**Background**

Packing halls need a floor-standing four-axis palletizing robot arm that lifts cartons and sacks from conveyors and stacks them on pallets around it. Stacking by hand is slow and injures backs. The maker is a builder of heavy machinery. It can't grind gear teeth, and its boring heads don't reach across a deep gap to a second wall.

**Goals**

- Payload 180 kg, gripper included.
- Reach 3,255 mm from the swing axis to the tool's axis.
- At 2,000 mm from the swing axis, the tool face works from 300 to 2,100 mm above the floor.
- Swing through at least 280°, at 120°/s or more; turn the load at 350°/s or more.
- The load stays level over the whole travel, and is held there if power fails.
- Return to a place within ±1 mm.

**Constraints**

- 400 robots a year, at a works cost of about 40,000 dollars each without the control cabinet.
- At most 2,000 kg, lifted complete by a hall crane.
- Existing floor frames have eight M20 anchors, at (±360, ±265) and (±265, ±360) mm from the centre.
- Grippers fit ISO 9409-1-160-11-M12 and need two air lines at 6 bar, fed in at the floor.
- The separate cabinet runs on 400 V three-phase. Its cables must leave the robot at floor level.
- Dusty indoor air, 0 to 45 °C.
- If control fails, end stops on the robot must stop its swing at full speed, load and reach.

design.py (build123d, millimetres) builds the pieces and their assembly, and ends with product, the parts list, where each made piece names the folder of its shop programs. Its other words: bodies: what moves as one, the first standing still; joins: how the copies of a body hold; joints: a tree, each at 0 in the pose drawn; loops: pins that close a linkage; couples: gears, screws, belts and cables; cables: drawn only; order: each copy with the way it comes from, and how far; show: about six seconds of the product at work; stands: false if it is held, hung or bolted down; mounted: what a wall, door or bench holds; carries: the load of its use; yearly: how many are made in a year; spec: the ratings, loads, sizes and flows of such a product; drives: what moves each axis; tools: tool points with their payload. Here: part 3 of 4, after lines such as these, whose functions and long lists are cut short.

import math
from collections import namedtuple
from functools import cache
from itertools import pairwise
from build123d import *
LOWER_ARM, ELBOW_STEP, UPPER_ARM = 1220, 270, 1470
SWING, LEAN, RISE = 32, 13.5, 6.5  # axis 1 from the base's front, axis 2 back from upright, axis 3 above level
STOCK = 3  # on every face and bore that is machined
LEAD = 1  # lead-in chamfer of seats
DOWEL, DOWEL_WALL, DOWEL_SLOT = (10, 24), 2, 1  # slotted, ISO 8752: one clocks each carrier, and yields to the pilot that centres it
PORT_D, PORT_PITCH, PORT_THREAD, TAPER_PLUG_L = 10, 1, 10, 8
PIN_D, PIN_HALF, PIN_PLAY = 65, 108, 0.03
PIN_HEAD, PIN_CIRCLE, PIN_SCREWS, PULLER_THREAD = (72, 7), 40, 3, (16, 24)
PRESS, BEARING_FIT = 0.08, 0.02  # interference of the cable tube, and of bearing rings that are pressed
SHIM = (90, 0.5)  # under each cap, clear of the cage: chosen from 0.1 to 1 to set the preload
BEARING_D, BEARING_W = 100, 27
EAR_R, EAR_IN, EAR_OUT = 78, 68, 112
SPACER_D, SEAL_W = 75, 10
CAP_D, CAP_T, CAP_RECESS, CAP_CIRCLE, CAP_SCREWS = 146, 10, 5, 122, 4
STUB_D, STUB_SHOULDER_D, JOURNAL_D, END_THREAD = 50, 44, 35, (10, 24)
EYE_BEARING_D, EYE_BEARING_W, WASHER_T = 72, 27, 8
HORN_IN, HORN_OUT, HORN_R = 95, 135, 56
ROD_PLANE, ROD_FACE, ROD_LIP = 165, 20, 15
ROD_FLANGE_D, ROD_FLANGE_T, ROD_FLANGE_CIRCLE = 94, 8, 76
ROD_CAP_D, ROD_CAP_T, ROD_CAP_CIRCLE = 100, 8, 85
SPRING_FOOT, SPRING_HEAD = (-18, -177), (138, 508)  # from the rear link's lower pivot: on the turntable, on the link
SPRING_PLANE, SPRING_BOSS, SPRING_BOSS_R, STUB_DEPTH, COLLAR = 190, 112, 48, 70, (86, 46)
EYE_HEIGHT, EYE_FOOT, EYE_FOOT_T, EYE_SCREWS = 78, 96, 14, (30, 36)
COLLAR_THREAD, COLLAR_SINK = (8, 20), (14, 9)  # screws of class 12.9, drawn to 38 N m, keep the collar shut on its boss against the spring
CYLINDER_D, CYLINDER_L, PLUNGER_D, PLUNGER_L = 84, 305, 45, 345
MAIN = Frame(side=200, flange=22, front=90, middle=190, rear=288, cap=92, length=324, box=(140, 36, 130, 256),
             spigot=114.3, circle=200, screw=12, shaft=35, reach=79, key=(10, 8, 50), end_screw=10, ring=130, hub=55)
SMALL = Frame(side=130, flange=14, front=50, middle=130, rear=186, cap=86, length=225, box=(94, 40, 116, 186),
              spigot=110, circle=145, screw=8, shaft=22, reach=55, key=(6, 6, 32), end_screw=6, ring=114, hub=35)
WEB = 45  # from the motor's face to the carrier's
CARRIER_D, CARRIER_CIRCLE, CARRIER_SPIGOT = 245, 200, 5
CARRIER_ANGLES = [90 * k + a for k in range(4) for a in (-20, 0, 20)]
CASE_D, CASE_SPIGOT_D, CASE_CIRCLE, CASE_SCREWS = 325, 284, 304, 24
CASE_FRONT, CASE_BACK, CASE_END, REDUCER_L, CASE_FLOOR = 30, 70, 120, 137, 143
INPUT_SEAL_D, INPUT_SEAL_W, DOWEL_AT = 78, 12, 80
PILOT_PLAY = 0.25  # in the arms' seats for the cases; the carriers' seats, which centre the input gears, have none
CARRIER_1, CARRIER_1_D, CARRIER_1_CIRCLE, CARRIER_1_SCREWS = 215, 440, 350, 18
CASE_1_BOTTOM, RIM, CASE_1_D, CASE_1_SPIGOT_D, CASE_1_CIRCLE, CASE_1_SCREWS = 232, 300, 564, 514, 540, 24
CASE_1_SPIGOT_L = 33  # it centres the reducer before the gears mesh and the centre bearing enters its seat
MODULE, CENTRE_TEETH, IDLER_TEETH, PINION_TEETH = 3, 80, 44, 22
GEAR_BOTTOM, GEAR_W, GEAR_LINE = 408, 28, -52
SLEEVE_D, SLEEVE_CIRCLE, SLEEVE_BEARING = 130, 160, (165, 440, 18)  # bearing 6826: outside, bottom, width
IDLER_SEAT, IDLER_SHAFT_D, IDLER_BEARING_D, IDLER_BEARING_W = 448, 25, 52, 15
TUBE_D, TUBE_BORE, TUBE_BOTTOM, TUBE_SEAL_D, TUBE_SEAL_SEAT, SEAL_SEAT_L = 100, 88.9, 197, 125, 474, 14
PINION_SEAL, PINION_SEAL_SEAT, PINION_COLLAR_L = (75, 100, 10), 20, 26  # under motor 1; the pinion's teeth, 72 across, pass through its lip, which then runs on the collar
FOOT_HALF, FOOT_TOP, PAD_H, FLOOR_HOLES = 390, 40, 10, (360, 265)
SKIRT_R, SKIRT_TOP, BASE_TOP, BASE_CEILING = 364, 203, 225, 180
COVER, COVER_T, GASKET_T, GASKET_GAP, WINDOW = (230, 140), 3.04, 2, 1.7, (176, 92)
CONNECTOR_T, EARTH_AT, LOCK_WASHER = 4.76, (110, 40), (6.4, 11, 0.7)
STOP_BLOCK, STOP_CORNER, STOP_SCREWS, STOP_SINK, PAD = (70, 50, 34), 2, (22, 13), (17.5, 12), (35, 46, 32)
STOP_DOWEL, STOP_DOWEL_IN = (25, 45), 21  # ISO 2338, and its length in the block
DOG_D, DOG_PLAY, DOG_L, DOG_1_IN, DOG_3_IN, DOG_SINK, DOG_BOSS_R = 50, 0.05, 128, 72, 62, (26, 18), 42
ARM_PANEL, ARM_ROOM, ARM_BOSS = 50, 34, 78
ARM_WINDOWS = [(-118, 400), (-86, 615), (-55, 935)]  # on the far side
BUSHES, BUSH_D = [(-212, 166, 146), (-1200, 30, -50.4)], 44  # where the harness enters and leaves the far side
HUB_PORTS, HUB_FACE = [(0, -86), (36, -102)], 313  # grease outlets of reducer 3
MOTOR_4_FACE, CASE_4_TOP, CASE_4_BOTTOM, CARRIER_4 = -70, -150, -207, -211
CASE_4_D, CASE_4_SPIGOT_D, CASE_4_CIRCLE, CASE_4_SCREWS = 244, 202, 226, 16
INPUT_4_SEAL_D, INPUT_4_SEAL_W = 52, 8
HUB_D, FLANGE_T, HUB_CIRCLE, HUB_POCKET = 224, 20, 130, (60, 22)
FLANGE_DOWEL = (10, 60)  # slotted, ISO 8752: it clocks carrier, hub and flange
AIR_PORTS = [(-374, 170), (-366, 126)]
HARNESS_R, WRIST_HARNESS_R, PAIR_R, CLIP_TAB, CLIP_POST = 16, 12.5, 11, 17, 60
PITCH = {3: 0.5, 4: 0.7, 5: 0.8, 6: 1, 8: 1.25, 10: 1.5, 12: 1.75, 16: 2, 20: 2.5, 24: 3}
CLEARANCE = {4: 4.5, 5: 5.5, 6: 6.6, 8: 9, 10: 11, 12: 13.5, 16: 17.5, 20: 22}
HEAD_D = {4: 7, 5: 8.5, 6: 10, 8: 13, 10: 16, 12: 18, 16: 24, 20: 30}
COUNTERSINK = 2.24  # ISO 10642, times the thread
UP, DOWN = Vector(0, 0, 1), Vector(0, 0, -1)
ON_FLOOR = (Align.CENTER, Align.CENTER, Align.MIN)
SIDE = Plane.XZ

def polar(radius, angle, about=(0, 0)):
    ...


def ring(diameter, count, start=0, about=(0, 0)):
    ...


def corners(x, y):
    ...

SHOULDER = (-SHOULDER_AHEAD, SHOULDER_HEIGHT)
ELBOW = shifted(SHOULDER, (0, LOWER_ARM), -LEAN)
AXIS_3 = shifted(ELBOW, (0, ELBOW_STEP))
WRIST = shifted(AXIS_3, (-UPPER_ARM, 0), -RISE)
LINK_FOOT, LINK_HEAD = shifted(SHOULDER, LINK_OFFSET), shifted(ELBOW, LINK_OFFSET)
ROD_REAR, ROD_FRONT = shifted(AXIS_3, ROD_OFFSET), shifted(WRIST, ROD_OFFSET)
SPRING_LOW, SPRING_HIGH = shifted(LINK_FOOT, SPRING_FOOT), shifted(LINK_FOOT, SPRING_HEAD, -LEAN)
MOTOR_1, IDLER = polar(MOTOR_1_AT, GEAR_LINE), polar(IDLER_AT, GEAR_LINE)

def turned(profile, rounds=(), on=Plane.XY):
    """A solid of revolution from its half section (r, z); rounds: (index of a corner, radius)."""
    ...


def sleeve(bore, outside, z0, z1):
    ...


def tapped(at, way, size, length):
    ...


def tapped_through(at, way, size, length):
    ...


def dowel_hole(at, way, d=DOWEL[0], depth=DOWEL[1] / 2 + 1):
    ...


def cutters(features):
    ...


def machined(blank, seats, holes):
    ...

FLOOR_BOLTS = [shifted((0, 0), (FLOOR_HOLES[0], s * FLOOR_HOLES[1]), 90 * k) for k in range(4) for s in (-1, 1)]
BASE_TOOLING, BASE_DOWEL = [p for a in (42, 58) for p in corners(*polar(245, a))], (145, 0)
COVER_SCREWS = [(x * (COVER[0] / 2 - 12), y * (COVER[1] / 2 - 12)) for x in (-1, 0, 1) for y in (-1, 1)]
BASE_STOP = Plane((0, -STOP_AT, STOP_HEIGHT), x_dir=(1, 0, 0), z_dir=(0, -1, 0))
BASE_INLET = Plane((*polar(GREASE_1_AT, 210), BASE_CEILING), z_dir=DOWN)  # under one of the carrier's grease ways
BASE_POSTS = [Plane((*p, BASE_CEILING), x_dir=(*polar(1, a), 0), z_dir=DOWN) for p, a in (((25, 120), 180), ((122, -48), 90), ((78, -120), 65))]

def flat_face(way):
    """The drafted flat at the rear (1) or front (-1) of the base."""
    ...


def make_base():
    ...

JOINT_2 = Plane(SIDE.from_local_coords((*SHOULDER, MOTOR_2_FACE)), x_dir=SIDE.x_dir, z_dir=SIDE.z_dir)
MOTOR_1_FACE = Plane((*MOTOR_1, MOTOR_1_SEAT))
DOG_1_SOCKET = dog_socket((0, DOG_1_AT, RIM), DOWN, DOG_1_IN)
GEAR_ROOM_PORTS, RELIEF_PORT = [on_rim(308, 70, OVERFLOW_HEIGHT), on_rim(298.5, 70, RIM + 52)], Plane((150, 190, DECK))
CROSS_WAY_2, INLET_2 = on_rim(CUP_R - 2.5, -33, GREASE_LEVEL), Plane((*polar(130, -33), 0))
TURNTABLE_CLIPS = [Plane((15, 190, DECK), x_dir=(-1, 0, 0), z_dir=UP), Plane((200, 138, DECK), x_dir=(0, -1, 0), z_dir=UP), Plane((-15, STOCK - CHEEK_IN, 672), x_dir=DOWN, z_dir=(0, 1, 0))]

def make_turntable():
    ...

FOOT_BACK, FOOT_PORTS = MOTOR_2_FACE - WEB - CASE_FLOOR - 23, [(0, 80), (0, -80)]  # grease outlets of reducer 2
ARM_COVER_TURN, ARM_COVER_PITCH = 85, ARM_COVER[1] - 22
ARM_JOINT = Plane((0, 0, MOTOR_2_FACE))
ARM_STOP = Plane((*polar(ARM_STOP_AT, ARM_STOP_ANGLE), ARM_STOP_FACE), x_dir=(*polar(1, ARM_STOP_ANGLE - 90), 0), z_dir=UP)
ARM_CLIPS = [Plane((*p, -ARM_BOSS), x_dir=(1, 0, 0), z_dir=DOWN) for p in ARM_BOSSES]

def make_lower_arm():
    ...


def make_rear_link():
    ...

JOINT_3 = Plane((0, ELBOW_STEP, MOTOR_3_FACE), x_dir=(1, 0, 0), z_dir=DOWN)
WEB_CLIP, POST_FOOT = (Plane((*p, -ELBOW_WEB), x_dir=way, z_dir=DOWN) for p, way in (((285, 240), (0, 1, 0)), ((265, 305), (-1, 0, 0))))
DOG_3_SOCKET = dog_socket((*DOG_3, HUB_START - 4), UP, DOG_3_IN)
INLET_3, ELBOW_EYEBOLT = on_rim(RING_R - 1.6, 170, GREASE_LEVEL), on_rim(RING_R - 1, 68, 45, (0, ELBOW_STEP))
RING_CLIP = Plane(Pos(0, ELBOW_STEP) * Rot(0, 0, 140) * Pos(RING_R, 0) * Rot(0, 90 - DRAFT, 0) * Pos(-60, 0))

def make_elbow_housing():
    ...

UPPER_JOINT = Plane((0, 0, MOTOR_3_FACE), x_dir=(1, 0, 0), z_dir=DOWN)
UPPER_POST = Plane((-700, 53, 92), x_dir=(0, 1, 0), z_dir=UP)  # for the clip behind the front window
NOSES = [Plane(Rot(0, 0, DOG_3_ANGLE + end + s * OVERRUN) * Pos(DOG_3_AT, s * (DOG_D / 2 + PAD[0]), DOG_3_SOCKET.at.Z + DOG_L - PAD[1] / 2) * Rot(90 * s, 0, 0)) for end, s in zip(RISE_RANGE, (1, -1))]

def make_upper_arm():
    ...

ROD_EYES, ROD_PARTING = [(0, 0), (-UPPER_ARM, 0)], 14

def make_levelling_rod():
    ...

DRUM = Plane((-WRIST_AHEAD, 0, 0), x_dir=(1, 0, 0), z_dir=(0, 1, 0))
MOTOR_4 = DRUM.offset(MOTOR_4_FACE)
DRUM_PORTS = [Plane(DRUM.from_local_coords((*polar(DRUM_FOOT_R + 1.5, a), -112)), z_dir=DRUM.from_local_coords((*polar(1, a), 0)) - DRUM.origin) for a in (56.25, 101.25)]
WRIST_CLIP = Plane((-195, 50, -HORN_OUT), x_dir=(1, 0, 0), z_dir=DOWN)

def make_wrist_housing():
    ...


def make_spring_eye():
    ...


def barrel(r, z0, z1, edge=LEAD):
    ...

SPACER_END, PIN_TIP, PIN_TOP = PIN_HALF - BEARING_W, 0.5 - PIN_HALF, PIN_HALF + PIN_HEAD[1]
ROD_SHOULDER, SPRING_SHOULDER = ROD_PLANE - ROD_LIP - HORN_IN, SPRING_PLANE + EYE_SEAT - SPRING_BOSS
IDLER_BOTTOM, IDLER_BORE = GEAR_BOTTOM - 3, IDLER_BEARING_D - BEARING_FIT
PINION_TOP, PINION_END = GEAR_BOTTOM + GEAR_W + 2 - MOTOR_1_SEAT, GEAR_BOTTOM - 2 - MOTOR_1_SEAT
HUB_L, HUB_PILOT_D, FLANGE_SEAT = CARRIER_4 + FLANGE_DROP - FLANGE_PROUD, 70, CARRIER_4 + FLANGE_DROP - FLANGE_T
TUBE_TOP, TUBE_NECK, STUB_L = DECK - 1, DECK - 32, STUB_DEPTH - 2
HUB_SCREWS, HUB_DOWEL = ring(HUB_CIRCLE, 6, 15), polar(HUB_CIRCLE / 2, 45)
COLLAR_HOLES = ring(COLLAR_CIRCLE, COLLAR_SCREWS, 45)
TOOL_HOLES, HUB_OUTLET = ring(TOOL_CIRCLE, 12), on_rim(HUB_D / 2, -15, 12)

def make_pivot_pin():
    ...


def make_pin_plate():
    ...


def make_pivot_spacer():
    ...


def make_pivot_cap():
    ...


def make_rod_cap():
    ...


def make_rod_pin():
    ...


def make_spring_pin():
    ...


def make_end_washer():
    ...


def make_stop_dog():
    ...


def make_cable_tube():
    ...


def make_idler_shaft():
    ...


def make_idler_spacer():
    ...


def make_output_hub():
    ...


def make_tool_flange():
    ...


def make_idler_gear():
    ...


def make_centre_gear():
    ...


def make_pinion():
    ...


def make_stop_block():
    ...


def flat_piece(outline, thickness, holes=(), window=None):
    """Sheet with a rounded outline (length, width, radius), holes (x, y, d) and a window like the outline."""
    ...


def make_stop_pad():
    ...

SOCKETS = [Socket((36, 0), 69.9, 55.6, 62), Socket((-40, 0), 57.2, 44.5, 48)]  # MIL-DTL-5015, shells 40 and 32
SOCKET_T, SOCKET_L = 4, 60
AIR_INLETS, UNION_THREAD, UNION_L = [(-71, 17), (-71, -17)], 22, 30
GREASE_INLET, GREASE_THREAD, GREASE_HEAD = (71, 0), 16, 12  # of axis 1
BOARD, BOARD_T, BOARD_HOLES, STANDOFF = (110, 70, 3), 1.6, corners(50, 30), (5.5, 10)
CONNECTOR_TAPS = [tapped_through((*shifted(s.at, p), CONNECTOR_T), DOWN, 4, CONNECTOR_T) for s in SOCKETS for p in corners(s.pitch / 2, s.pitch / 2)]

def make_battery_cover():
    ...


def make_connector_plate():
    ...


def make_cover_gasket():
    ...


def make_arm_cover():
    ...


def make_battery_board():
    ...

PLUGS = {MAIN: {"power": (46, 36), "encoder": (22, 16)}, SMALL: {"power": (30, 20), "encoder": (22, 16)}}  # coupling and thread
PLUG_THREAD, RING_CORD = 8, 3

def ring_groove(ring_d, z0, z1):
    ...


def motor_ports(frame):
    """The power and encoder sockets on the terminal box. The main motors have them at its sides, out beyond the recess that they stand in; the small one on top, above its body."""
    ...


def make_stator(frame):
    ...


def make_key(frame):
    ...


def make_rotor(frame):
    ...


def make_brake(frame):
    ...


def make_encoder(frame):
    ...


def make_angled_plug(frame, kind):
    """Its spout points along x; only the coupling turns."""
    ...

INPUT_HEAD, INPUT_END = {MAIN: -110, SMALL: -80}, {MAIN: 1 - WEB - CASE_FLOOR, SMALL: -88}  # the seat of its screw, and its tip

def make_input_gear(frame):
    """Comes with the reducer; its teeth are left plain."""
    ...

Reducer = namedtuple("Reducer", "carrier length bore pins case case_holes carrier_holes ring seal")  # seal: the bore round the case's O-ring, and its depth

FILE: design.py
REDUCER_1 = Reducer(CARRIER_1_D / 2, 168, SLEEVE_D / 2 + 1, 56,
                    [(CASE_1_D / 2, CASE_1_BOTTOM - CARRIER_1), (CASE_1_D / 2, RIM - CARRIER_1), (CASE_1_SPIGOT_D / 2 - 0.01, RIM - CARRIER_1), (CASE_1_SPIGOT_D / 2 - 0.01, RIM - CARRIER_1 + CASE_1_SPIGOT_L - 1),
                     (246, RIM - CARRIER_1 + CASE_1_SPIGOT_L + 1), (246, 166)],
                    ring(CASE_1_CIRCLE, CASE_1_SCREWS, 7.5), [*[tapped((*p, 0), DOWN, 16, 29) for p in ring(CARRIER_1_CIRCLE, CARRIER_1_SCREWS)], dowel_hole((*BASE_DOWEL, 0), DOWN)], 250,
                    (CASE_1_SPIGOT_D, RIM - CARRIER_1 + 10))
REDUCER_2 = Reducer(CARRIER_D / 2, REDUCER_L, MAIN.hub / 2 + 1.5, 52,
                    [(CASE_SPIGOT_D / 2, 7), (CASE_SPIGOT_D / 2, CASE_FRONT), (CASE_D / 2, CASE_FRONT), (CASE_D / 2, CASE_BACK), (CASE_SPIGOT_D / 2 - 0.01, CASE_BACK), (CASE_SPIGOT_D / 2 - 0.01, CASE_END - 1), (CASE_SPIGOT_D / 2 - 1, CASE_END)],
                    ring(CASE_CIRCLE, CASE_SCREWS), [*[tapped((*polar(CARRIER_CIRCLE / 2, a), 0), DOWN, 16, 26) for a in CARRIER_ANGLES], dowel_hole((*polar(DOWEL_AT, 45), 0), DOWN)], MAIN.ring,
                    (CASE_SPIGOT_D + PILOT_PLAY, CASE_BACK + 10))
REDUCER_4 = Reducer(85, 104, SMALL.hub / 2 + 1.5, 40,
                    [(CASE_4_D / 2, CASE_4_BOTTOM - CARRIER_4), (CASE_4_D / 2, CASE_4_TOP - CARRIER_4), (CASE_4_SPIGOT_D / 2 - 0.01, CASE_4_TOP - CARRIER_4), (CASE_4_SPIGOT_D / 2 - 0.01, CASE_4_TOP - CARRIER_4 + 21), (95.5, CASE_4_TOP - CARRIER_4 + 23), (95.5, 96)],
                    ring(CASE_4_CIRCLE, CASE_4_SCREWS), [*[tapped((*p, 0), DOWN, 12, 23) for p in HUB_SCREWS], dowel_hole((*HUB_DOWEL, 0), DOWN)], 90,
                    (CASE_4_SPIGOT_D, CASE_4_TOP - CARRIER_4 + 10))
CASE_1_SINK, CASE_4_SINK = 17, 13


def zones(unit):
    """Depths at which the front bearing starts, the discs start and end, and the rear bearing ends."""
    return [-round(unit.length * share) for share in (0.18, 0.36, 0.64, 0.82)]


def make_case(unit, screw, sink=0):
    _, disc_top, disc_end, _ = zones(unit)
    inside, first, last = unit.carrier + 7, unit.case[0][1], unit.case[-1][1]
    face = max(unit.case, key=lambda p: (p[0], -p[1]))[1]
    with BuildPart() as case:
        add(turned([*[(r, -z) for r, z in unit.case], (inside, -last), (inside, disc_end), (unit.carrier + 2, disc_end), (unit.carrier + 2, disc_top), (inside, disc_top),
                    (inside, -first - 10), (unit.carrier + 0.1, -first - 10), (unit.carrier + 0.1, -first)]))
        with BuildSketch(Plane.XY.offset(disc_end)):
            with PolarLocations(unit.carrier + 2, unit.pins):
                Circle(unit.carrier / 40)
        extrude(amount=disc_top - disc_end)
        add([Solid.make_cylinder(CLEARANCE[screw] / 2, unit.length, Plane((*p, 0), z_dir=DOWN)) for p in unit.case_holes], mode=Mode.SUBTRACT)
        add(sleeve(unit.seal[0] - 1.6 * RING_CORD, unit.seal[0], -unit.seal[1] - 2, 2 - unit.seal[1]), mode=Mode.SUBTRACT)
        if unit is REDUCER_2:
            tip = 0.62 * MAIN.hub / 2 + 1
            add(turned([(inside, 1 - last), (inside + 4, 1 - last), (inside + 4, -CASE_FLOOR), (tip, -CASE_FLOOR), (tip, 4 - CASE_FLOOR), (inside, 4 - CASE_FLOOR)]))
            add([Solid.make_cylinder(26, 4, Plane((*p, -CASE_FLOOR))) for p in ring(2 * FOOT_PORTS[0][1], 6, 30)], mode=Mode.SUBTRACT)  # for the grease
        if sink:
            add([Solid.make_cylinder(10.5, face + sink, Plane((*p, 0), z_dir=DOWN)) for p in unit.case_holes], mode=Mode.SUBTRACT)
    return case.part


def posts(unit):
    """Three crankshafts and three pillars between the carrier's flanges: places and radii."""
    room = unit.carrier - unit.bore
    return [(polar(unit.bore + 0.47 * room, 60 * k), room * (0.27 if k % 2 else 0.18)) for k in range(6)]


def grease_ways(unit):
    """Through the carrier and the discs, inside the O-ring."""
    room = unit.carrier - unit.bore
    return [Solid.make_cylinder(round(0.07 * room), unit.length, Plane((*p, -unit.length))) for p in ring(2 * round(unit.bore + 0.15 * room), 6, 30)]


def make_carrier(unit):
    front, disc_top, disc_end, rear = zones(unit)
    r, seat, b = unit.carrier - 0.01, 0.93 * unit.carrier, unit.bore
    with BuildPart() as carrier:
        add(turned([(b, 0), (r - LEAD, 0), (r, -LEAD), (r, front), (seat, front), (seat, disc_top), (b, disc_top)]))
        add(turned([(b, disc_end), (seat, disc_end), (seat, rear), (r - 2, rear), (r - 2, -unit.length), (b, -unit.length)]))
        add([Solid.make_cylinder(radius, disc_top - disc_end, Plane((*p, disc_end))) for p, radius in posts(unit)])
        add([ring_groove(unit.ring, -0.8 * RING_CORD, 1), *cutters(unit.carrier_holes), *grease_ways(unit)], mode=Mode.SUBTRACT)
        if unit is REDUCER_4:
            add(Solid.make_cylinder(HUB_PILOT_D / 2, 5, Plane((0, 0, -5))), mode=Mode.SUBTRACT)
    return carrier.part


def make_disc(unit):
    _, disc_top, disc_end, _ = zones(unit)
    tip = unit.carrier + 1.8 - unit.carrier / 40
    with BuildPart() as disc:
        with BuildSketch():
            Circle(tip)
            Circle(unit.bore + 2, mode=Mode.SUBTRACT)
            with PolarLocations(tip + 0.5, unit.pins - 1):
                Circle(unit.carrier / 30, mode=Mode.SUBTRACT)
            for k, (at, radius) in enumerate(posts(unit)):
                with Locations(at):
                    Circle(radius + 2 * (k % 2), mode=Mode.SUBTRACT)
        extrude(amount=(disc_top - disc_end) / 2 - 1)
        add([way.moved(Location((0, 0, unit.length / 2))) for way in grease_ways(unit)], mode=Mode.SUBTRACT)
    return disc.part


def make_main_bearing(unit):
    front, disc_top, _, _ = zones(unit)
    return sleeve(2 * 0.93 * unit.carrier + 0.1, 2 * unit.carrier + 14, 0, min(front - disc_top, zones(unit)[2] - zones(unit)[3]) - 0.05)


def disc_places(unit, at):
    _, disc_top, disc_end, _ = zones(unit)
    return [at * Pos(0, 0, z) for z in (disc_end, (disc_top + disc_end) / 2 + 1)]


def bearing_places(unit, at):
    _, disc_top, disc_end, _ = zones(unit)
    return [at * Pos(0, 0, disc_top), at * Pos(0, 0, disc_end) * Rot(180, 0, 0)]


SLEEVE_TAPS = [tapped_through((*p, GEAR_BOTTOM), DOWN, 8, 18) for p in ring(SLEEVE_CIRCLE, 6)]


def make_input_sleeve():
    """It stands on a bearing inside the reducer, which is left out."""
    r, top = (SLEEVE_D + BEARING_FIT) / 2, SLEEVE_BEARING[1] + SLEEVE_BEARING[2] - 1
    return machined(turned([(54, 250), (r, 250), (r, GEAR_BOTTOM - 18), (90, GEAR_BOTTOM - 18), (90, GEAR_BOTTOM), (r, GEAR_BOTTOM), (r, top - LEAD), (r - LEAD, top), (54, top)]), [], SLEEVE_TAPS)


# ---- Bought: gas springs, each half with its flange on z = 0
SPRING_TAPS = [tapped((*p, 0), UP, 8, 13)._replace(depth=13.5) for p in corners(*EYE_SCREWS)]


def spring_half(profile):
    with BuildPart() as half:
        with BuildSketch():
            RectangleRounded(EYE_FOOT, EYE_FOOT, 8)
        extrude(amount=18)
        add(turned(profile))
        add(cutters(SPRING_TAPS), mode=Mode.SUBTRACT)
    return half.part


def make_plunger():
    r = PLUNGER_D / 2
    return spring_half([(0, 10), (30, 10), (30, 42), (r, 42), (r, PLUNGER_L - 12), (r + 6, PLUNGER_L - 12), (r + 6, PLUNGER_L), (0, PLUNGER_L)])


def make_cylinder():
    r, gland = CYLINDER_D / 2, PLUNGER_D / 2 + 0.05
    return spring_half([(0, 10), (r, 10), (r, CYLINDER_L - 2), (r - 2, CYLINDER_L), (gland, CYLINDER_L), (gland, CYLINDER_L - 50), (gland + 6, CYLINDER_L - 50), (gland + 6, 30), (0, 30)])


def make_bellows():
    """Its cuff sits on the plunger; the cylinder runs inside its folds."""
    root, crest, pitch, folds = CYLINDER_D / 2 + 0.5, 52, 34, 6
    inside = [(30, 18), (30, 42), *[(r, 52 + pitch * (k + share)) for k in range(folds) for r, share in ((root, 0), (crest, 0.4), (crest, 0.6))], (root, 52 + pitch * folds), (root, 268)]
    return turned(inside + [(r + 2, z) for r, z in reversed(inside)])


def make_bellows_band():
    """Round the bellows' upper cuff."""
    return sleeve(CYLINDER_D + 5, CYLINDER_D + 7, 258, 267)


def make_valve():
    return turned([(0, 0), (7, 0), (7, 8), (11, 8), (11, 24), (0, 24)], [(4, 3)])


# ---- Bought: bearings, seals, fittings and screws
def make_cone():
    """Inner ring, rollers and cage of a tapered roller bearing 33013; the cage stands out at the small end."""
    return turned([(PIN_D / 2, 0), (41, 0), (41, 3), (46, 5), (42, BEARING_W - 1), (41.5, BEARING_W + 1.5), (39.5, BEARING_W + 1.5), (38, BEARING_W), (PIN_D / 2, BEARING_W)])


def make_cup():
    return turned([(45.85, 6), (BEARING_D / 2 - 0.5, 6), (BEARING_D / 2, 6.5), (BEARING_D / 2, BEARING_W), (41.85, BEARING_W)])


def raceway(d, outside, width, play=0):
    r = round(d + 0.32 * (outside - d), 1) / 2 + play
    return [(r, 0.3), (r, 0.25 * width), (r - 2, 0.25 * width + 2), (r - 2, 0.75 * width - 2), (r, 0.75 * width), (r, width - 0.3)]


def make_inner_ring(d, outside, width):
    race = raceway(d, outside, width)
    return turned([(d / 2, 0), (race[0][0] - 0.3, 0), *race, (race[0][0] - 0.3, width), (d / 2, width)])


def make_outer_ring(d, outside, width):
    """With its balls and seals."""
    r, ring_bore = outside / 2, outside / 2 - 0.16 * (outside - d)
    return turned([(ring_bore, 0.3), (ring_bore, 0), (r, 0), (r, width), (ring_bore, width), (ring_bore, width - 0.3), *raceway(d, outside, width, 0.05)[::-1]])


def make_lip_seal(d, outside, width):
    r, rim = d / 2, outside / 2
    return turned([(r, width - 3), (r + 1.5, 0), (rim, 0), (rim, width), (rim - 2, width), (rim - 2, 2), (r + 3, 2), (r + 2.5, width - 1.5)])


def make_o_ring(d):
    with BuildPart() as o_ring:
        Torus((d + RING_CORD) / 2, RING_CORD / 2)
    return o_ring.part


def make_case_ring(unit):
    return make_o_ring(round(unit.seal[0]) - 5)


def with_socket(body, across, top, depth):
    with BuildPart() as screw:
        add(body)
        with BuildSketch(Plane.XY.offset(top)):
            RegularPolygon(across / 2, 6, major_radius=False)
        extrude(amount=-depth, mode=Mode.SUBTRACT)
    return screw.part


def shank(d, length):
    return [(0, -length), (d / 2 - 0.6, -length), (d / 2, 0.6 - length)]


def make_cap_screw(d, length):
    r = HEAD_D[d] / 2
    return with_socket(turned([*shank(d, length), (d / 2, 0), (r, 0), (r, 0.9 * d), (r - 0.09 * d, d), (0, d)]), {4: 3, 6: 5, 8: 6, 10: 8, 12: 10, 16: 14, 20: 17}[d], d, 0.55 * d)


def make_floor_bolt():
    return make_cap_screw(20, FOOT_TOP - 2)  # drawn down to the floor


def make_countersunk_screw(d, length):
    r = COUNTERSINK * d / 2
    return with_socket(turned([*shank(d, length), (d / 2, d / 2 - r), (r, 0), (0, 0)]), {6: 4, 8: 5, 10: 6}[d], 0, 0.44 * d)


def make_button_screw(length):
    return with_socket(turned([*shank(6, length), (3, 0), (5.25, 0), (5.25, 0.5), (4.75, 1.3), (2.3, 3.3), (0, 3.3)]), 4, 3.3, 2)


def make_board_screw():
    return turned([(0, -6), (1.15, -6), (1.5, -5.64), (1.5, 0), (2.8, 0), (2.8, 1.1), (1.6, 2.4), (0, 2.4)])


def make_grease_plug():
    """DIN 906: its thread tapers by 1 in 16, and is drawn plain like the others."""
    return with_socket(turned([*shank(PORT_D, TAPER_PLUG_L), (PORT_D / 2, 0), (0, 0)]), 5, 0, 4)


def make_dowel(d, length):
    return turned([(0, 0), *barrel(d / 2, 0, length, d / 10), (0, length)])


def make_slotted_dowel(d, length):
    with BuildPart() as pin:
        add(make_dowel(d, length))
        with BuildSketch():
            Circle(d / 2 - DOWEL_WALL)
            Rectangle(d, DOWEL_SLOT, align=(Align.MIN, Align.CENTER))
        extrude(amount=length, mode=Mode.SUBTRACT)
    return pin.part


def on_hexagon(across, height, profile):
    with BuildPart() as fitting:
        with BuildSketch():
            RegularPolygon(across / 2, 6, major_radius=False)
        extrude(amount=height)
        add(turned(profile))
    return fitting.part


def make_grease_nipple(d, across):
    return on_hexagon(across, 5, [(0, -7), (d / 2, -7), (d / 2, 1), (2.4, 6), (2.4, 9), (3.3, 10.5), (2.2, 13), (0, 13)])


def make_relief_valve():
    return on_hexagon(13, 7, [*shank(PORT_D, TAPER_PLUG_L), (PORT_D / 2, 9), (6, 9), (6, 14), (4, 16), (0, 16)])


def bored(fitting, d):
    with BuildPart() as open_fitting:
        add(fitting)
        Cylinder(d / 2, 200, mode=Mode.SUBTRACT)
    return open_fitting.part


def make_air_fitting():
    return bored(on_hexagon(22, 12, [(0, -11), (6, -11), (6, 1), (10.5, 1), (10.5, 26), (8, 26), (8, 30), (0, 30)]), 8)


def make_air_union():
    r = UNION_THREAD / 2
    return bored(on_hexagon(26, 8, [(0, -UNION_L), (8, -UNION_L), (8, 4 - UNION_L), (r, 4 - UNION_L), (r, 12), (8, 12), (8, 16), (0, 16)]), 9)


UNION_TAP, GREASE_FITTING_L = tapped((0, 0, GREASE_HEAD), DOWN, 10, 9), 22


def make_grease_union():
    r = GREASE_THREAD / 2
    return machined(bored(on_hexagon(22, GREASE_HEAD, [(0, -UNION_L), (6, -UNION_L), (6, 4 - UNION_L), (r, 4 - UNION_L), (r, 1), (0, 1)]), 6), [], [UNION_TAP])


def make_grease_fitting():
    return bored(on_hexagon(16, 8, [(0, -10), (5, -10), (5, 1), (7.5, 1), (7.5, GREASE_FITTING_L), (0, GREASE_FITTING_L)]), 6)


def hexagon_nut(across, height, d):
    with BuildPart() as nut:
        with BuildSketch():
            RegularPolygon(across / 2, 6, major_radius=False)
            Circle(d / 2, mode=Mode.SUBTRACT)
        extrude(amount=height)
    return nut.part


POST_TAP = tapped((0, 0, CLIP_POST), DOWN, 8, 16)


def make_clip_post():
    return machined(on_hexagon(13, CLIP_POST, [*shank(8, 12), (4, 1), (0, 1)]), [], [POST_TAP])


def make_socket(size):
    """With the clamp behind it that takes the cables' pull and twist."""
    r = size.barrel / 2
    with BuildPart() as socket:
        add(flat_piece((size.flange, size.flange, 6), SOCKET_T, [(*p, CLEARANCE[4]) for p in corners(size.pitch / 2, size.pitch / 2)]))
        add(turned([(0, -SOCKET_L), (r - 6, -SOCKET_L), (r - 6, 18 - SOCKET_L), (r, 24 - SOCKET_L), (r, 22), (r - 2.5, 22), (r - 2.5, 6), (0, 6)]))
        with Locations((0, r - 3, 6)):
            Box(3, 3, 12, align=ON_FLOOR)  # key
    return socket.part


def make_earth_lug():
    with BuildPart() as lug:
        with BuildSketch():
            Circle(5.5)
            with Locations((10, 0)):
                Rectangle(20, 4)
            Circle(3.25, mode=Mode.SUBTRACT)
        extrude(amount=1)
        with BuildSketch(Plane.YZ.offset(10)):
            with Locations((0, 3)):
                Circle(3)
        extrude(amount=10)
    return lug.part


def make_clip(r):
    """Rubber-lined clip DIN 3016, its tab on z = 0."""
    reach = r + CLIP_TAB
    with BuildPart() as clip:
        with BuildSketch(Plane.XZ):
            with Locations((reach, r + 3)):
                Circle(r + 3)
            with Locations((-11, 0)):
                Rectangle(reach + 5, 3, align=Align.MIN)
            with Locations((reach, r + 3)):
                Circle(r, mode=Mode.SUBTRACT)
        extrude(amount=10, both=True)
        Cylinder(CLEARANCE[8] / 2, 10, mode=Mode.SUBTRACT)
    return clip.part


def make_bush():
    """Slit, so that it goes round the harness and squeezes it in its hole; drawn whole."""
    r = BUSH_D / 2 + 0.3
    return turned([(WRIST_HARNESS_R, -4), (r + 4, -4), (r + 4, 0), (r, 0), (r, 24), (r - 2, 28), (WRIST_HARNESS_R, 28)], [(0, 3), (6, 3)])


def make_tube_liner():
    """One in each end of the cable tube, so that the lines twist against nylon."""
    r = TUBE_BORE / 2
    return turned([(r - 4, -5), (r + 2, -5), (r + 2, 0), (r, 0), (r, 98), (r - 1, 100), (r - 4, 100)], [(0, 4), (6, 2)])


# ---- Where the links and units stand
def in_plane(point, turn=0):
    return SIDE.location * Pos(*point) * Rot(0, 0, turn)


def world(point, near=0):
    return SIDE.from_local_coords((*point, near))


def on_ring(at, points, z=0, flip=False):
    return [at * Pos(x, y, z) * (FLIP if flip else Pos()) for x, y in points]


FLIP = Rot(180, 0, 0)
BASE_AT = Rot(0, 0, -SWING)
LOWER_ARM_AT, REAR_LINK_AT = in_plane(SHOULDER, -LEAN), in_plane(LINK_FOOT, -LEAN)
ELBOW_AT, UPPER_ARM_AT, WRIST_AT = in_plane(ELBOW), in_plane(AXIS_3, -RISE), in_plane(WRIST)
ROD_AT = in_plane(ROD_REAR, -RISE) * Pos(0, 0, -ROD_PLANE)
MOTORS = [MOTOR_1_FACE.location, JOINT_2.location * Rot(0, 0, 180), ELBOW_AT * JOINT_3.location]
WRIST_MOTOR = WRIST_AT * MOTOR_4.location * Rot(0, 0, -90)  # its box faces away from the horn, so that a hand gets round the plugs
CARRIERS = [JOINT_2.location * Pos(0, 0, -WEB), ELBOW_AT * JOINT_3.location * Pos(0, 0, -WEB)]
CASES = [LOWER_ARM_AT * ARM_JOINT.location * Pos(0, 0, -WEB), UPPER_ARM_AT * UPPER_JOINT.location * Pos(0, 0, -WEB)]
CARRIER_1_AT, CASE_1_AT = BASE_AT * Pos(0, 0, CARRIER_1) * FLIP, Pos(0, 0, CARRIER_1) * FLIP
REDUCER_4_AT = WRIST_AT * DRUM.offset(CARRIER_4).location * FLIP
# The gears stand so that a tooth of one lies in a gap of the next.
CENTRE_GEAR_AT, IDLER_GEAR_AT = Rot(0, 0, GEAR_LINE), Pos(*IDLER) * Rot(0, 0, GEAR_LINE + 180 / IDLER_TEETH)
ROTORS = [MOTORS[0] * Rot(0, 0, GEAR_LINE + 180), *MOTORS[1:]]
# Each main pivot in the frame of its fork, then each of its two sides.
PIVOTS = [REAR_LINK_AT, LOWER_ARM_AT * Pos(0, LOWER_ARM), REAR_LINK_AT * Pos(0, LOWER_ARM), WRIST_AT]
EARS = [pivot * side for pivot in PIVOTS for side in (Pos(), FLIP)]
ROD_PINS = [in_plane(p) * Pos(0, 0, -HORN_IN) * FLIP for p in (ROD_REAR, ROD_FRONT)]
ROD_CAPS = [ROD_AT * Pos(*p, -ROD_FACE) * FLIP for p in ROD_EYES]
SPRING_PINS = [at * side * Pos(0, 0, SPRING_BOSS) for side in (Pos(), FLIP) for at in (in_plane(SPRING_LOW), REAR_LINK_AT * Pos(*SPRING_HEAD))]
EYE_BEARINGS = [*[pin * Pos(0, 0, ROD_SHOULDER) for pin in ROD_PINS], *[pin * Pos(0, 0, SPRING_SHOULDER) for pin in SPRING_PINS]]
WASHERS = [*[at * Pos(0, 0, EYE_BEARING_W) for at in EYE_BEARINGS], ROTORS[0] * Pos(0, 0, PINION_END) * FLIP]
SPRING_WAY = (world(SPRING_HIGH) - world(SPRING_LOW)).normalized()
# Each half of a gas spring from its flange inward: near plunger, near cylinder, far plunger, far cylinder.
SPRING_HALVES = [Plane(world(p, s * SPRING_PLANE) + SPRING_WAY * way * EYE_HEIGHT, x_dir=Vector(0, -s, 0).cross(SPRING_WAY * way), z_dir=SPRING_WAY * way).location
                 for s in (1, -1) for p, way in ((SPRING_LOW, 1), (SPRING_HIGH, -1))]
EYES = [half * FLIP for half in SPRING_HALVES]
STOPS = [BASE_AT * BASE_STOP.location, LOWER_ARM_AT * ARM_STOP.location]
PADS = [*[at * Rot(0, 0, a) * Plane((STOP_BLOCK[0] / 2, 0, STOP_BLOCK[2] / 2), x_dir=(0, 1, 0), z_dir=(1, 0, 0)).location for at in STOPS for a in (0, 180)], *[UPPER_ARM_AT * p.location * Rot(0, 0, 90) for p in NOSES]]
DOGS = [Pos(DOG_1_SOCKET.at) * FLIP, ELBOW_AT * Pos(DOG_3_SOCKET.at)]
GASKETS = [BASE_AT * flat_face(way).location for way in (1, -1)]
CONNECTOR_PLATE, BATTERY_COVER = (at * Pos(0, 0, GASKET_GAP) for at in GASKETS)
BOARD_AT = BATTERY_COVER * Pos(0, 0, -STANDOFF[1]) * FLIP
ARM_COVERS = [LOWER_ARM_AT * Pos(*p, -ARM_PANEL) * Rot(0, 0, ARM_COVER_TURN) * FLIP for p in ARM_WINDOWS]
POSTS = [*[BASE_AT * p.location for p in BASE_POSTS], ELBOW_AT * POST_FOOT.location, UPPER_ARM_AT * UPPER_POST.location]
POST_TOPS = [at * Pos(0, 0, CLIP_POST) for at in POSTS]
HARNESS_CLIPS = [POST_TOPS[0], TURNTABLE_CLIPS[0].location, *[LOWER_ARM_AT * p.location for p in ARM_CLIPS]]
WRIST_HARNESS_CLIPS = [POST_TOPS[3], ELBOW_AT * RING_CLIP.location, POST_TOPS[4], WRIST_AT * WRIST_CLIP.location]
PAIR_CLIPS = [*POST_TOPS[1:3], TURNTABLE_CLIPS[1].location, TURNTABLE_CLIPS[2].location, ELBOW_AT * WEB_CLIP.location]
CLIP_PLACES = HARNESS_CLIPS + WRIST_HARNESS_CLIPS + PAIR_CLIPS
HARNESS_BUSHES = [UPPER_ARM_AT * Pos(*p) for p in BUSHES]
EARTH_LUG = BASE_AT * Pos(*EARTH_AT, BASE_CEILING) * FLIP
HUB_AT, TOOL_FLANGE_AT = REDUCER_4_AT, REDUCER_4_AT * Pos(0, 0, FLANGE_SEAT)
GREASE_UNION, GREASE_FITTING = BATTERY_COVER * Pos(*GREASE_INLET, COVER_T), BASE_AT * BASE_INLET.location
# Each reducer has its nipple on one side of the discs and its outlet plugs on the other, so that new grease drives the old out through it.
NIPPLES = [GREASE_UNION * Pos(0, 0, GREASE_HEAD), JOINT_2.location * INLET_2.location, WRIST_AT * DRUM_PORTS[0].location]
ELBOW_NIPPLE = ELBOW_AT * JOINT_3.location * INLET_3.location
GREASE_PLUGS = [*[p.location for p in GEAR_ROOM_PORTS], JOINT_2.location * CROSS_WAY_2.location, *on_ring(LOWER_ARM_AT, FOOT_PORTS, FOOT_BACK, True), *on_ring(UPPER_ARM_AT, HUB_PORTS, HUB_FACE),
                WRIST_AT * DRUM_PORTS[1].location, HUB_AT * HUB_OUTLET.location]
# The spouts of motors 3 and 4 are turned toward their leads, which lie in the open and pass through no wall.
FRAMES, SPOUT_TURNS = [MAIN, MAIN, MAIN, SMALL], {"power": (0, 0, -70, 120), "encoder": (0, 0, 70, 120)}
PORTS = {kind: [at * motor_ports(frame)[kind].location * Rot(0, 0, turn) for at, frame, turn in zip([*MOTORS, WRIST_MOTOR], FRAMES, turns)] for kind, turns in SPOUT_TURNS.items()}
PIN_PLATES = [pivot * FLIP * Pos(0, 0, PIN_HALF) for pivot in PIVOTS]
AIR_UNIONS, AIR_FITTINGS = on_ring(BATTERY_COVER, AIR_INLETS, COVER_T), on_ring(WRIST_AT, AIR_PORTS, STOCK - HORN_IN)

BEARING_3207, BEARING_6205, BEARING_6826 = (JOURNAL_D, EYE_BEARING_D, EYE_BEARING_W), (IDLER_SHAFT_D, IDLER_BEARING_D, IDLER_BEARING_W), (SLEEVE_D, SLEEVE_BEARING[0], SLEEVE_BEARING[2])


def each(piece, places):
    return [place * piece for place in places]


if __name__ == "__main__":
    assembly = Compound(children=[
        BASE_AT * make_base(),  # Base-1
        *each(make_floor_bolt(), on_ring(BASE_AT, FLOOR_BOLTS, FOOT_TOP - 2)),  # Floor bolt
        Pos() * make_cable_tube(),  # Cable tube-1
        *each(make_tube_liner(), [Pos(0, 0, TUBE_BOTTOM), Pos(0, 0, TUBE_TOP) * FLIP]),  # Tube liner
        *each(make_cover_gasket(), GASKETS),  # Cover gasket
        CONNECTOR_PLATE * make_connector_plate(),  # Connector plate-1
        BATTERY_COVER * make_battery_cover(),  # Battery cover-1
        *each(make_button_screw(16), on_ring(CONNECTOR_PLATE, COVER_SCREWS, CONNECTOR_T) + on_ring(BATTERY_COVER, COVER_SCREWS, COVER_T) + [p for at in ARM_COVERS for p in on_ring(at, ring(ARM_COVER_PITCH, 2), COVER_T)]),  # Cover screw
        CONNECTOR_PLATE * Pos(*SOCKETS[0].at, CONNECTOR_T) * make_socket(SOCKETS[0]),  # Motor socket-1
        CONNECTOR_PLATE * Pos(*SOCKETS[1].at, CONNECTOR_T) * make_socket(SOCKETS[1]),  # Signal socket-1
        *each(make_cap_screw(4, 8), [CONNECTOR_PLATE * Pos(h.at) * Pos(0, 0, SOCKET_T) for h in CONNECTOR_TAPS]),  # Socket screw
        EARTH_LUG * make_earth_lug(),  # Earth lug-1
        EARTH_LUG * Pos(0, 0, 1) * sleeve(*LOCK_WASHER[:2], 0, LOCK_WASHER[2]),  # Earth lock washer-1
        EARTH_LUG * Pos(0, 0, 1 + LOCK_WASHER[2]) * make_cap_screw(6, 12),  # Earth screw-1
        *each(make_air_fitting(), AIR_FITTINGS),  # Air fitting
        *each(make_air_union(), AIR_UNIONS),  # Air union
        *each(hexagon_nut(26, 6, UNION_THREAD), on_ring(BATTERY_COVER, AIR_INLETS, 0, True)),  # Air union nut
        GREASE_UNION * make_grease_union(),  # Grease union-1
        BATTERY_COVER * Pos(*GREASE_INLET) * FLIP * hexagon_nut(22, 6, GREASE_THREAD),  # Grease union nut-1
        GREASE_FITTING * make_grease_fitting(),  # Grease fitting-1
        *each(hexagon_nut(*STANDOFF, 3), on_ring(BATTERY_COVER, BOARD_HOLES, 0, True)),  # Standoff
        BOARD_AT * make_battery_board(),  # Battery board-1
        *each(make_board_screw(), on_ring(BOARD_AT, BOARD_HOLES, BOARD_T) + on_ring(BATTERY_COVER, BOARD_HOLES, COVER_T)),  # Board screw
        *each(make_stop_block(), STOPS),  # Stop block
        *each(make_stop_pad(), PADS),  # Stop pad
        *each(make_dowel(*STOP_DOWEL), [at * Pos(0, 0, STOP_DOWEL_IN - STOP_DOWEL[1]) for at in STOPS]),  # Stop dowel
        *each(make_cap_screw(10, 40), [p for at in STOPS for p in on_ring(at, corners(*STOP_SCREWS), STOP_BLOCK[2] - STOP_SINK[1])]),  # Stop screw
        *each(make_stop_dog(), DOGS),  # Stop dog
        *each(make_cap_screw(16, 130), [at * Pos(0, 0, DOG_L - DOG_SINK[1]) for at in DOGS]),  # Dog screw

        CASE_1_AT * make_case(REDUCER_1, 12, CASE_1_SINK),  # Swing reducer case-1
        CARRIER_1_AT * make_carrier(REDUCER_1),  # Swing reducer carrier-1
        *each(make_disc(REDUCER_1), disc_places(REDUCER_1, CARRIER_1_AT)),  # Swing reducer disc
        *each(make_main_bearing(REDUCER_1), bearing_places(REDUCER_1, CASE_1_AT)),  # Swing reducer bearing
        CENTRE_GEAR_AT * make_input_sleeve(),  # Swing reducer input-1
        CARRIER_1_AT * Pos(0, 0, -0.4 * RING_CORD) * make_o_ring(REDUCER_1.ring),  # Swing O-ring-1
        CASE_1_AT * Pos(0, 0, -REDUCER_1.seal[1]) * make_case_ring(REDUCER_1),  # Swing case O-ring-1
        *each(make_cap_screw(16, 60), on_ring(BASE_AT, ring(CARRIER_1_CIRCLE, CARRIER_1_SCREWS), BASE_CEILING, True)),  # Base screw
        *each(make_cap_screw(12, 70), on_ring(Pos(), REDUCER_1.case_holes, CASE_1_BOTTOM + CASE_1_SINK, True)),  # Turntable screw
        Pos() * make_turntable(),  # Turntable-1
        CENTRE_GEAR_AT * make_centre_gear(),  # Centre gear-1
        *each(make_countersunk_screw(8, 40), on_ring(CENTRE_GEAR_AT, ring(SLEEVE_CIRCLE, 6), GEAR_BOTTOM + GEAR_W)),  # Centre gear screw
        Pos(0, 0, SLEEVE_BEARING[1]) * make_inner_ring(*BEARING_6826),  # Centre bearing inner ring-1
        Pos(0, 0, SLEEVE_BEARING[1]) * make_outer_ring(*BEARING_6826),  # Centre bearing outer ring-1
        Pos(0, 0, TUBE_SEAL_SEAT) * FLIP * make_lip_seal(TUBE_D, TUBE_SEAL_D, 12),  # Tube seal-1
        IDLER_GEAR_AT * make_idler_gear(),  # Idler gear-1
        Pos(*IDLER) * make_idler_shaft(),  # Idler shaft-1
        Pos(*IDLER) * make_idler_spacer(),  # Idler spacer-1
        *each(make_inner_ring(*BEARING_6205), [Pos(*IDLER, IDLER_BOTTOM + k * IDLER_BEARING_W) for k in (0, 1)]),  # Idler bearing inner ring
        *each(make_outer_ring(*BEARING_6205), [Pos(*IDLER, IDLER_BOTTOM + k * IDLER_BEARING_W) for k in (0, 1)]),  # Idler bearing outer ring
        Pos(*IDLER, IDLER_BOTTOM - 6) * FLIP * make_cap_screw(12, 80),  # Idler screw-1
        ROTORS[0] * make_pinion(),  # Pinion-1
        MOTORS[0] * Pos(0, 0, PINION_SEAL[2] - PINION_SEAL_SEAT) * FLIP * make_lip_seal(*PINION_SEAL),  # Pinion seal-1
        RELIEF_PORT.location * make_relief_valve(),  # Relief valve-1

        *each(make_stator(MAIN), MOTORS),  # Motor stator
        *each(make_rotor(MAIN), ROTORS),  # Motor rotor
        *each(make_brake(MAIN), MOTORS),  # Motor brake
        *each(make_encoder(MAIN), MOTORS),  # Motor encoder
        *each(make_key(MAIN), ROTORS),  # Motor key
        *each(make_cap_screw(12, 40), [p for at in MOTORS for p in on_ring(at, ring(MAIN.circle, 4, 45), MAIN.flange)]),  # Motor screw
        *each(make_o_ring(MAIN.ring), [*[at * Pos(0, 0, 0.4 * RING_CORD) for at in MOTORS], *[at * Pos(0, 0, -0.4 * RING_CORD) for at in CARRIERS]]),  # Flange O-ring
        *each(make_angled_plug(MAIN, "power"), PORTS["power"][:3]),  # Power plug
        *each(make_angled_plug(MAIN, "encoder"), PORTS["encoder"][:3]),  # Encoder plug

        *each(make_case(REDUCER_2, 12), CASES),  # Arm reducer case
        *each(make_carrier(REDUCER_2), CARRIERS),  # Arm reducer carrier
        *each(make_disc(REDUCER_2), [p for at in CARRIERS for p in disc_places(REDUCER_2, at)]),  # Arm reducer disc
        *each(make_main_bearing(REDUCER_2), [p for at in CASES for p in bearing_places(REDUCER_2, at)]),  # Arm reducer bearing
        *each(make_input_gear(MAIN), MOTORS[1:]),  # Arm reducer input
        *each(make_cap_screw(10, 55), [at * Pos(0, 0, INPUT_HEAD[MAIN]) * FLIP for at in MOTORS[1:]]),  # Input screw
        *each(make_lip_seal(MAIN.hub, INPUT_SEAL_D, INPUT_SEAL_W), [at * Pos(0, 0, INPUT_SEAL_W - 22) * FLIP for at in MOTORS[1:]]),  # Input seal
        *each(make_cap_screw(16, 50), [p for at in CARRIERS for p in on_ring(at, [polar(CARRIER_CIRCLE / 2, a) for a in CARRIER_ANGLES], WEB - 17)]),  # Carrier screw
        *each(make_case_ring(REDUCER_2), [at * Pos(0, 0, -REDUCER_2.seal[1]) for at in CASES]),  # Arm case O-ring
        *each(make_cap_screw(12, 65), [p for at in CASES for p in on_ring(at, REDUCER_2.case_holes, -CASE_FRONT)]),  # Case screw
        *each(make_slotted_dowel(*DOWEL), [CARRIER_1_AT * Pos(*BASE_DOWEL, -DOWEL[1] / 2), *[at * Pos(*polar(DOWEL_AT, 45), -DOWEL[1] / 2) for at in CARRIERS]]),  # Dowel

        LOWER_ARM_AT * make_lower_arm(),  # Lower arm-1
        *each(make_arm_cover(), ARM_COVERS),  # Arm cover
        REAR_LINK_AT * make_rear_link(),  # Rear link-1
        ELBOW_AT * make_elbow_housing(),  # Elbow housing-1
        UPPER_ARM_AT * make_upper_arm(),  # Upper arm-1
        ROD_AT * make_levelling_rod(),  # Levelling rod-1
        WRIST_AT * make_wrist_housing(),  # Wrist housing-1

        *each(make_clip(HARNESS_R), HARNESS_CLIPS),  # Harness clip
        *each(make_clip(WRIST_HARNESS_R), WRIST_HARNESS_CLIPS),  # Wrist harness clip
        *each(make_clip(PAIR_R), PAIR_CLIPS),  # Cable clip
        *each(make_cap_screw(8, 16), [at * Pos(0, 0, 3) for at in CLIP_PLACES]),  # Clip screw
        *each(make_clip_post(), POSTS),  # Clip post
        *each(make_bush(), HARNESS_BUSHES),  # Harness bush

        *each(make_pivot_pin(), PIVOTS),  # Pivot pin
        *each(make_pin_plate(), PIN_PLATES),  # Pin plate
        *each(make_countersunk_screw(10, 30), [p for at in PIN_PLATES for p in on_ring(at, ring(PIN_CIRCLE, PIN_SCREWS), PIN_HEAD[1])]),  # Pin plate screw
        *each(make_pivot_spacer(), EARS),  # Pivot spacer
        *each(make_lip_seal(SPACER_D, BEARING_D, SEAL_W), [at * Pos(0, 0, EAR_IN + 1) for at in EARS]),  # Pivot seal
        *each(make_cone(), [at * Pos(0, 0, SPACER_END) for at in EARS]),  # Pivot bearing cone
        *each(make_cup(), [at * Pos(0, 0, SPACER_END) for at in EARS]),  # Pivot bearing cup
        *each(sleeve(SHIM[0], BEARING_D - 0.1, 0, SHIM[1]), [at * Pos(0, 0, PIN_HALF) for at in EARS]),  # Pivot shim
        *each(make_pivot_cap(), [at * Pos(0, 0, EAR_OUT) for at in EARS]),  # Pivot cap
        *each(make_countersunk_screw(8, 25), [p for at in EARS for p in on_ring(at, ring(CAP_CIRCLE, CAP_SCREWS, 45), EAR_OUT + CAP_T)]),  # Pivot cap screw

        *each(make_rod_pin(), ROD_PINS),  # Rod pin
        *each(make_cap_screw(8, 20), [p for at in ROD_PINS for p in on_ring(at, ring(ROD_FLANGE_CIRCLE, 6), -ROD_FLANGE_T, True)]),  # Rod pin screw
        *each(make_rod_cap(), ROD_CAPS),  # Rod cap
        *each(make_button_screw(20), [p for at in ROD_CAPS for p in on_ring(at, ring(ROD_CAP_CIRCLE, 4, 45), ROD_CAP_T)]),  # Rod cap screw
        *each(make_spring_pin(), SPRING_PINS),  # Spring pin
        *each(make_cap_screw(COLLAR_THREAD[0], 55), [p for at in SPRING_PINS for p in on_ring(at, COLLAR_HOLES, COLLAR[1] - COLLAR_SINK[1])]),  # Spring pin screw
        *each(make_inner_ring(*BEARING_3207), EYE_BEARINGS),  # Eye bearing inner ring
        *each(make_outer_ring(*BEARING_3207), EYE_BEARINGS),  # Eye bearing outer ring
        *each(make_end_washer(), WASHERS),  # End washer
        *each(make_countersunk_screw(10, 30), [at * Pos(0, 0, WASHER_T) for at in WASHERS[:-1]]),  # End screw
        WASHERS[-1] * Pos(0, 0, WASHER_T) * make_countersunk_screw(10, 55),  # Pinion screw-1
        *each(make_spring_eye(), EYES),  # Spring eye
        *each(make_cap_screw(8, 25), [p for at in EYES for p in on_ring(at, corners(*EYE_SCREWS), EYE_FOOT_T)]),  # Eye screw
        *each(make_plunger(), SPRING_HALVES[0::2]),  # Gas spring plunger
        *each(make_cylinder(), SPRING_HALVES[1::2]),  # Gas spring cylinder
        *each(make_bellows(), SPRING_HALVES[0::2]),  # Gas spring bellows
        *each(make_bellows_band(), SPRING_HALVES[0::2]),  # Gas spring band
        *each(make_valve(), [at * Pos(0, CYLINDER_D / 2, 40) * Rot(-90, 0, 0) for at in SPRING_HALVES[1::2]]),  # Gas spring valve

        WRIST_MOTOR * make_stator(SMALL),  # Wrist motor stator-1
        WRIST_MOTOR * make_rotor(SMALL),  # Wrist motor rotor-1
        WRIST_MOTOR * make_brake(SMALL),  # Wrist motor brake-1
        WRIST_MOTOR * make_encoder(SMALL),  # Wrist motor encoder-1
        WRIST_MOTOR * make_key(SMALL),  # Wrist motor key-1
        PORTS["power"][3] * make_angled_plug(SMALL, "power"),  # Wrist power plug-1
        PORTS["encoder"][3] * make_angled_plug(SMALL, "encoder"),  # Wrist encoder plug-1
        *each(make_cap_screw(8, 25), on_ring(WRIST_MOTOR, ring(SMALL.circle, 4, 45), SMALL.flange)),  # Wrist motor screw
        WRIST_MOTOR * Pos(0, 0, 0.4 * RING_CORD) * make_o_ring(SMALL.ring),  # Wrist motor O-ring-1
        WRIST_MOTOR * make_input_gear(SMALL),  # Wrist reducer input-1
        WRIST_MOTOR * Pos(0, 0, INPUT_HEAD[SMALL]) * FLIP * make_cap_screw(6, 40),  # Wrist input screw-1
        WRIST_MOTOR * Pos(0, 0, INPUT_4_SEAL_W - 18) * FLIP * make_lip_seal(SMALL.hub, INPUT_4_SEAL_D, INPUT_4_SEAL_W),  # Wrist input seal-1
        REDUCER_4_AT * make_case(REDUCER_4, 10, CASE_4_SINK),  # Wrist reducer case-1
        REDUCER_4_AT * make_carrier(REDUCER_4),  # Wrist reducer carrier-1
        *each(make_disc(REDUCER_4), disc_places(REDUCER_4, REDUCER_4_AT)),  # Wrist reducer disc
        *each(make_main_bearing(REDUCER_4), bearing_places(REDUCER_4, REDUCER_4_AT)),  # Wrist reducer bearing
        *each(make_cap_screw(10, 60), on_ring(REDUCER_4_AT, REDUCER_4.case_holes, CARRIER_4 - CASE_4_BOTTOM - CASE_4_SINK)),  # Wrist case screw
        REDUCER_4_AT * Pos(0, 0, -0.4 * RING_CORD) * make_o_ring(REDUCER_4.ring),  # Hub O-ring-1
        REDUCER_4_AT * Pos(0, 0, -REDUCER_4.seal[1]) * make_case_ring(REDUCER_4),  # Wrist case O-ring-1
        HUB_AT * make_output_hub(),  # Output hub-1
        TOOL_FLANGE_AT * make_tool_flange(),  # Tool flange-1
        *each(make_cap_screw(12, 60), on_ring(TOOL_FLANGE_AT, HUB_SCREWS, FLANGE_T - 13)),  # Hub screw
        HUB_AT * Pos(*HUB_DOWEL, -DOWEL[1] / 2) * make_slotted_dowel(*FLANGE_DOWEL),  # Flange dowel-1
        *each(make_grease_nipple(10, 11), NIPPLES),  # Grease nipple
        ELBOW_NIPPLE * make_grease_nipple(12, 14),  # Elbow grease nipple-1
        *each(make_grease_plug(), GREASE_PLUGS),  # Grease plug
    ])


# ---- The product
WHITE, BLACK, STEEL, BLACKENED = "#e9ebe3 paint", "black paint", "steel", "blackened steel"
IRON, CAST_ALUMINIUM, ALLOY_STEEL, GEAR_STEEL = "ductile iron", "aluminium A356", "alloy steel 42CrMo4", "case-hardening steel 16MnCr5"


def made(material, finish, *names):
    return {name: {"folder": name.lower().replace(" ", "_"), "material": material, "finish": finish} for name in names}


def standard(finish, sizes):
    return {name: {"bought": size, "finish": finish} for name, size in sizes.items()}


def unit(sold_as, parts):
    """The parts of one bought unit: name, then finish, grams and threads."""
    return {name: {"bought": sold_as, "finish": finish, "grams": grams, **({"threads": threads[0]} if threads else {})} for name, (finish, grams, *threads) in parts.items()}


def rubber(sold_as, name, grams, compound="NBR"):
    return {name: {"bought": sold_as, "material": f"rubber {compound}", "finish": "black rubber", "grams": grams}}


def thread(male, d, pitch, start, end):
    return {"male": male, "d": d, "pitch": pitch, "from": list(start), "to": list(end)}


def threads_of(holes):
    return [thread(False, h.tap, PITCH[h.tap], h.at, h.at + h.way * h.thread) for h in holes if h.tap]


def motor_parts(frame, prefix, grams):
    sockets = [thread(False, PLUGS[frame][kind][1], 1, p.origin, p.origin - p.z_dir * (PLUG_THREAD + 3)) for kind, p in motor_ports(frame).items()]
    end = threads_of([tapped((0, 0, -frame.reach), UP, frame.end_screw, 2.8 * frame.end_screw)])
    return {f"{prefix} stator": (BLACK, grams[0], sockets), f"{prefix} rotor": (STEEL, grams[1], end), f"{prefix} brake": (STEEL, grams[2]), f"{prefix} encoder": (BLACK, grams[3])}


def plug(sold_as, name, grams, frame, kind):
    return unit(sold_as, {name: ("black plastic", grams, [thread(True, PLUGS[frame][kind][1], 1, (0, 0, 0), (0, 0, -PLUG_THREAD))])})


def reducer_parts(size, prefix, finish, grams, input_threads=()):
    return {f"{prefix} case": (finish, grams[0]), f"{prefix} carrier": (STEEL, grams[1], threads_of(size.carrier_holes)), f"{prefix} disc": (STEEL, grams[2]),
            f"{prefix} bearing": (STEEL, grams[3]), f"{prefix} input": (STEEL, grams[4], *input_threads)}


def bearing(sold_as, prefix, grams, outer=STEEL):
    return unit(sold_as, {f"{prefix} inner ring": (STEEL, round(0.35 * grams)), f"{prefix} outer ring": (outer, round(0.65 * grams))})


PORT_THREADS = [thread(True, PORT_D, PORT_PITCH, (0, 0, 0), (0, 0, -TAPER_PLUG_L))]
# The reducers are robot makers' versions of these sizes: the ratio of the wrist's and the top speeds, 24, 22 and 67 rpm, are to order
# The iron is EN-GJS-500-7, and the cast aluminium is aged to T6 at the foundry
PIECES = {
    **made(IRON, WHITE, "Base", "Turntable", "Lower arm", "Rear link", "Elbow housing", "Spring eye"),
    **made(CAST_ALUMINIUM, WHITE, "Upper arm", "Levelling rod", "Wrist housing"),
    **made(ALLOY_STEEL, BLACKENED, "Pivot pin", "Idler shaft", "Tool flange"),
    **made(ALLOY_STEEL, WHITE, "Rod pin", "Spring pin", "Stop dog"),
    **made(GEAR_STEEL, STEEL, "Centre gear", "Idler gear", "Pinion"),
    **made("steel C45", BLACKENED, "Pivot spacer", "Pin plate", "Idler spacer", "Cable tube"),
    **made("steel C45", WHITE, "End washer", "Stop block"),
    **made("aluminium 6061-T6", WHITE, "Pivot cap", "Rod cap", "Output hub"),
    **made("steel DC01", WHITE, "Connector plate", "Battery cover", "Arm cover"),
    **made("rubber NBR", "black rubber", "Cover gasket"),
    **made("TPU", "#e3cf8c plastic", "Stop pad"),
    **made("FR4", "green plastic", "Battery board"),
    **unit("AC servo motor 400 V 5.9 kW, 37.5 N m at 26 A, 100 N m peak at 70 A, to 3600 rpm, 200 frame, with 24 V 72 N m brake, absolute encoder and thermal protector", motor_parts(MAIN, "Motor", (25000, 10500, 3500, 600))),
    **unit("AC servo motor 400 V 2 kW, 9.5 N m at 8 A, 29 N m peak at 25 A, to 4500 rpm, 130 frame, with 24 V 10 N m brake, absolute encoder and thermal protector", motor_parts(SMALL, "Wrist motor", (6500, 2800, 900, 400))),
    **unit("hollow cycloidal reducer size RV-500C, ratio 37.34", reducer_parts(REDUCER_1, "Swing reducer", WHITE, (48000, 66000, 11000, 5500, 7000), [threads_of(SLEEVE_TAPS)])),
    **unit("cycloidal reducer size RV-500N, ratio 159", reducer_parts(REDUCER_2, "Arm reducer", STEEL, (15000, 29000, 4500, 2000, 1100))),
    **unit("cycloidal reducer size RV-110E, ratio 56", reducer_parts(REDUCER_4, "Wrist reducer", WHITE, (6500, 7500, 1100, 600, 300))),
    **unit("nitrogen gas spring, 15 to 23 kN over 150 of its stroke of 190, with bellows", {"Gas spring plunger": ("chrome", 5500, threads_of(SPRING_TAPS)), "Gas spring cylinder": (BLACK, 10500, threads_of(SPRING_TAPS)),
                                                                  "Gas spring bellows": ("black rubber", 200), "Gas spring band": ("zinc steel", 20), "Gas spring valve": ("yellow plastic", 40)}),
    **unit("tapered roller bearing 33013, 65 x 100 x 27", {"Pivot bearing cone": (STEEL, 500), "Pivot bearing cup": (STEEL, 260)}),
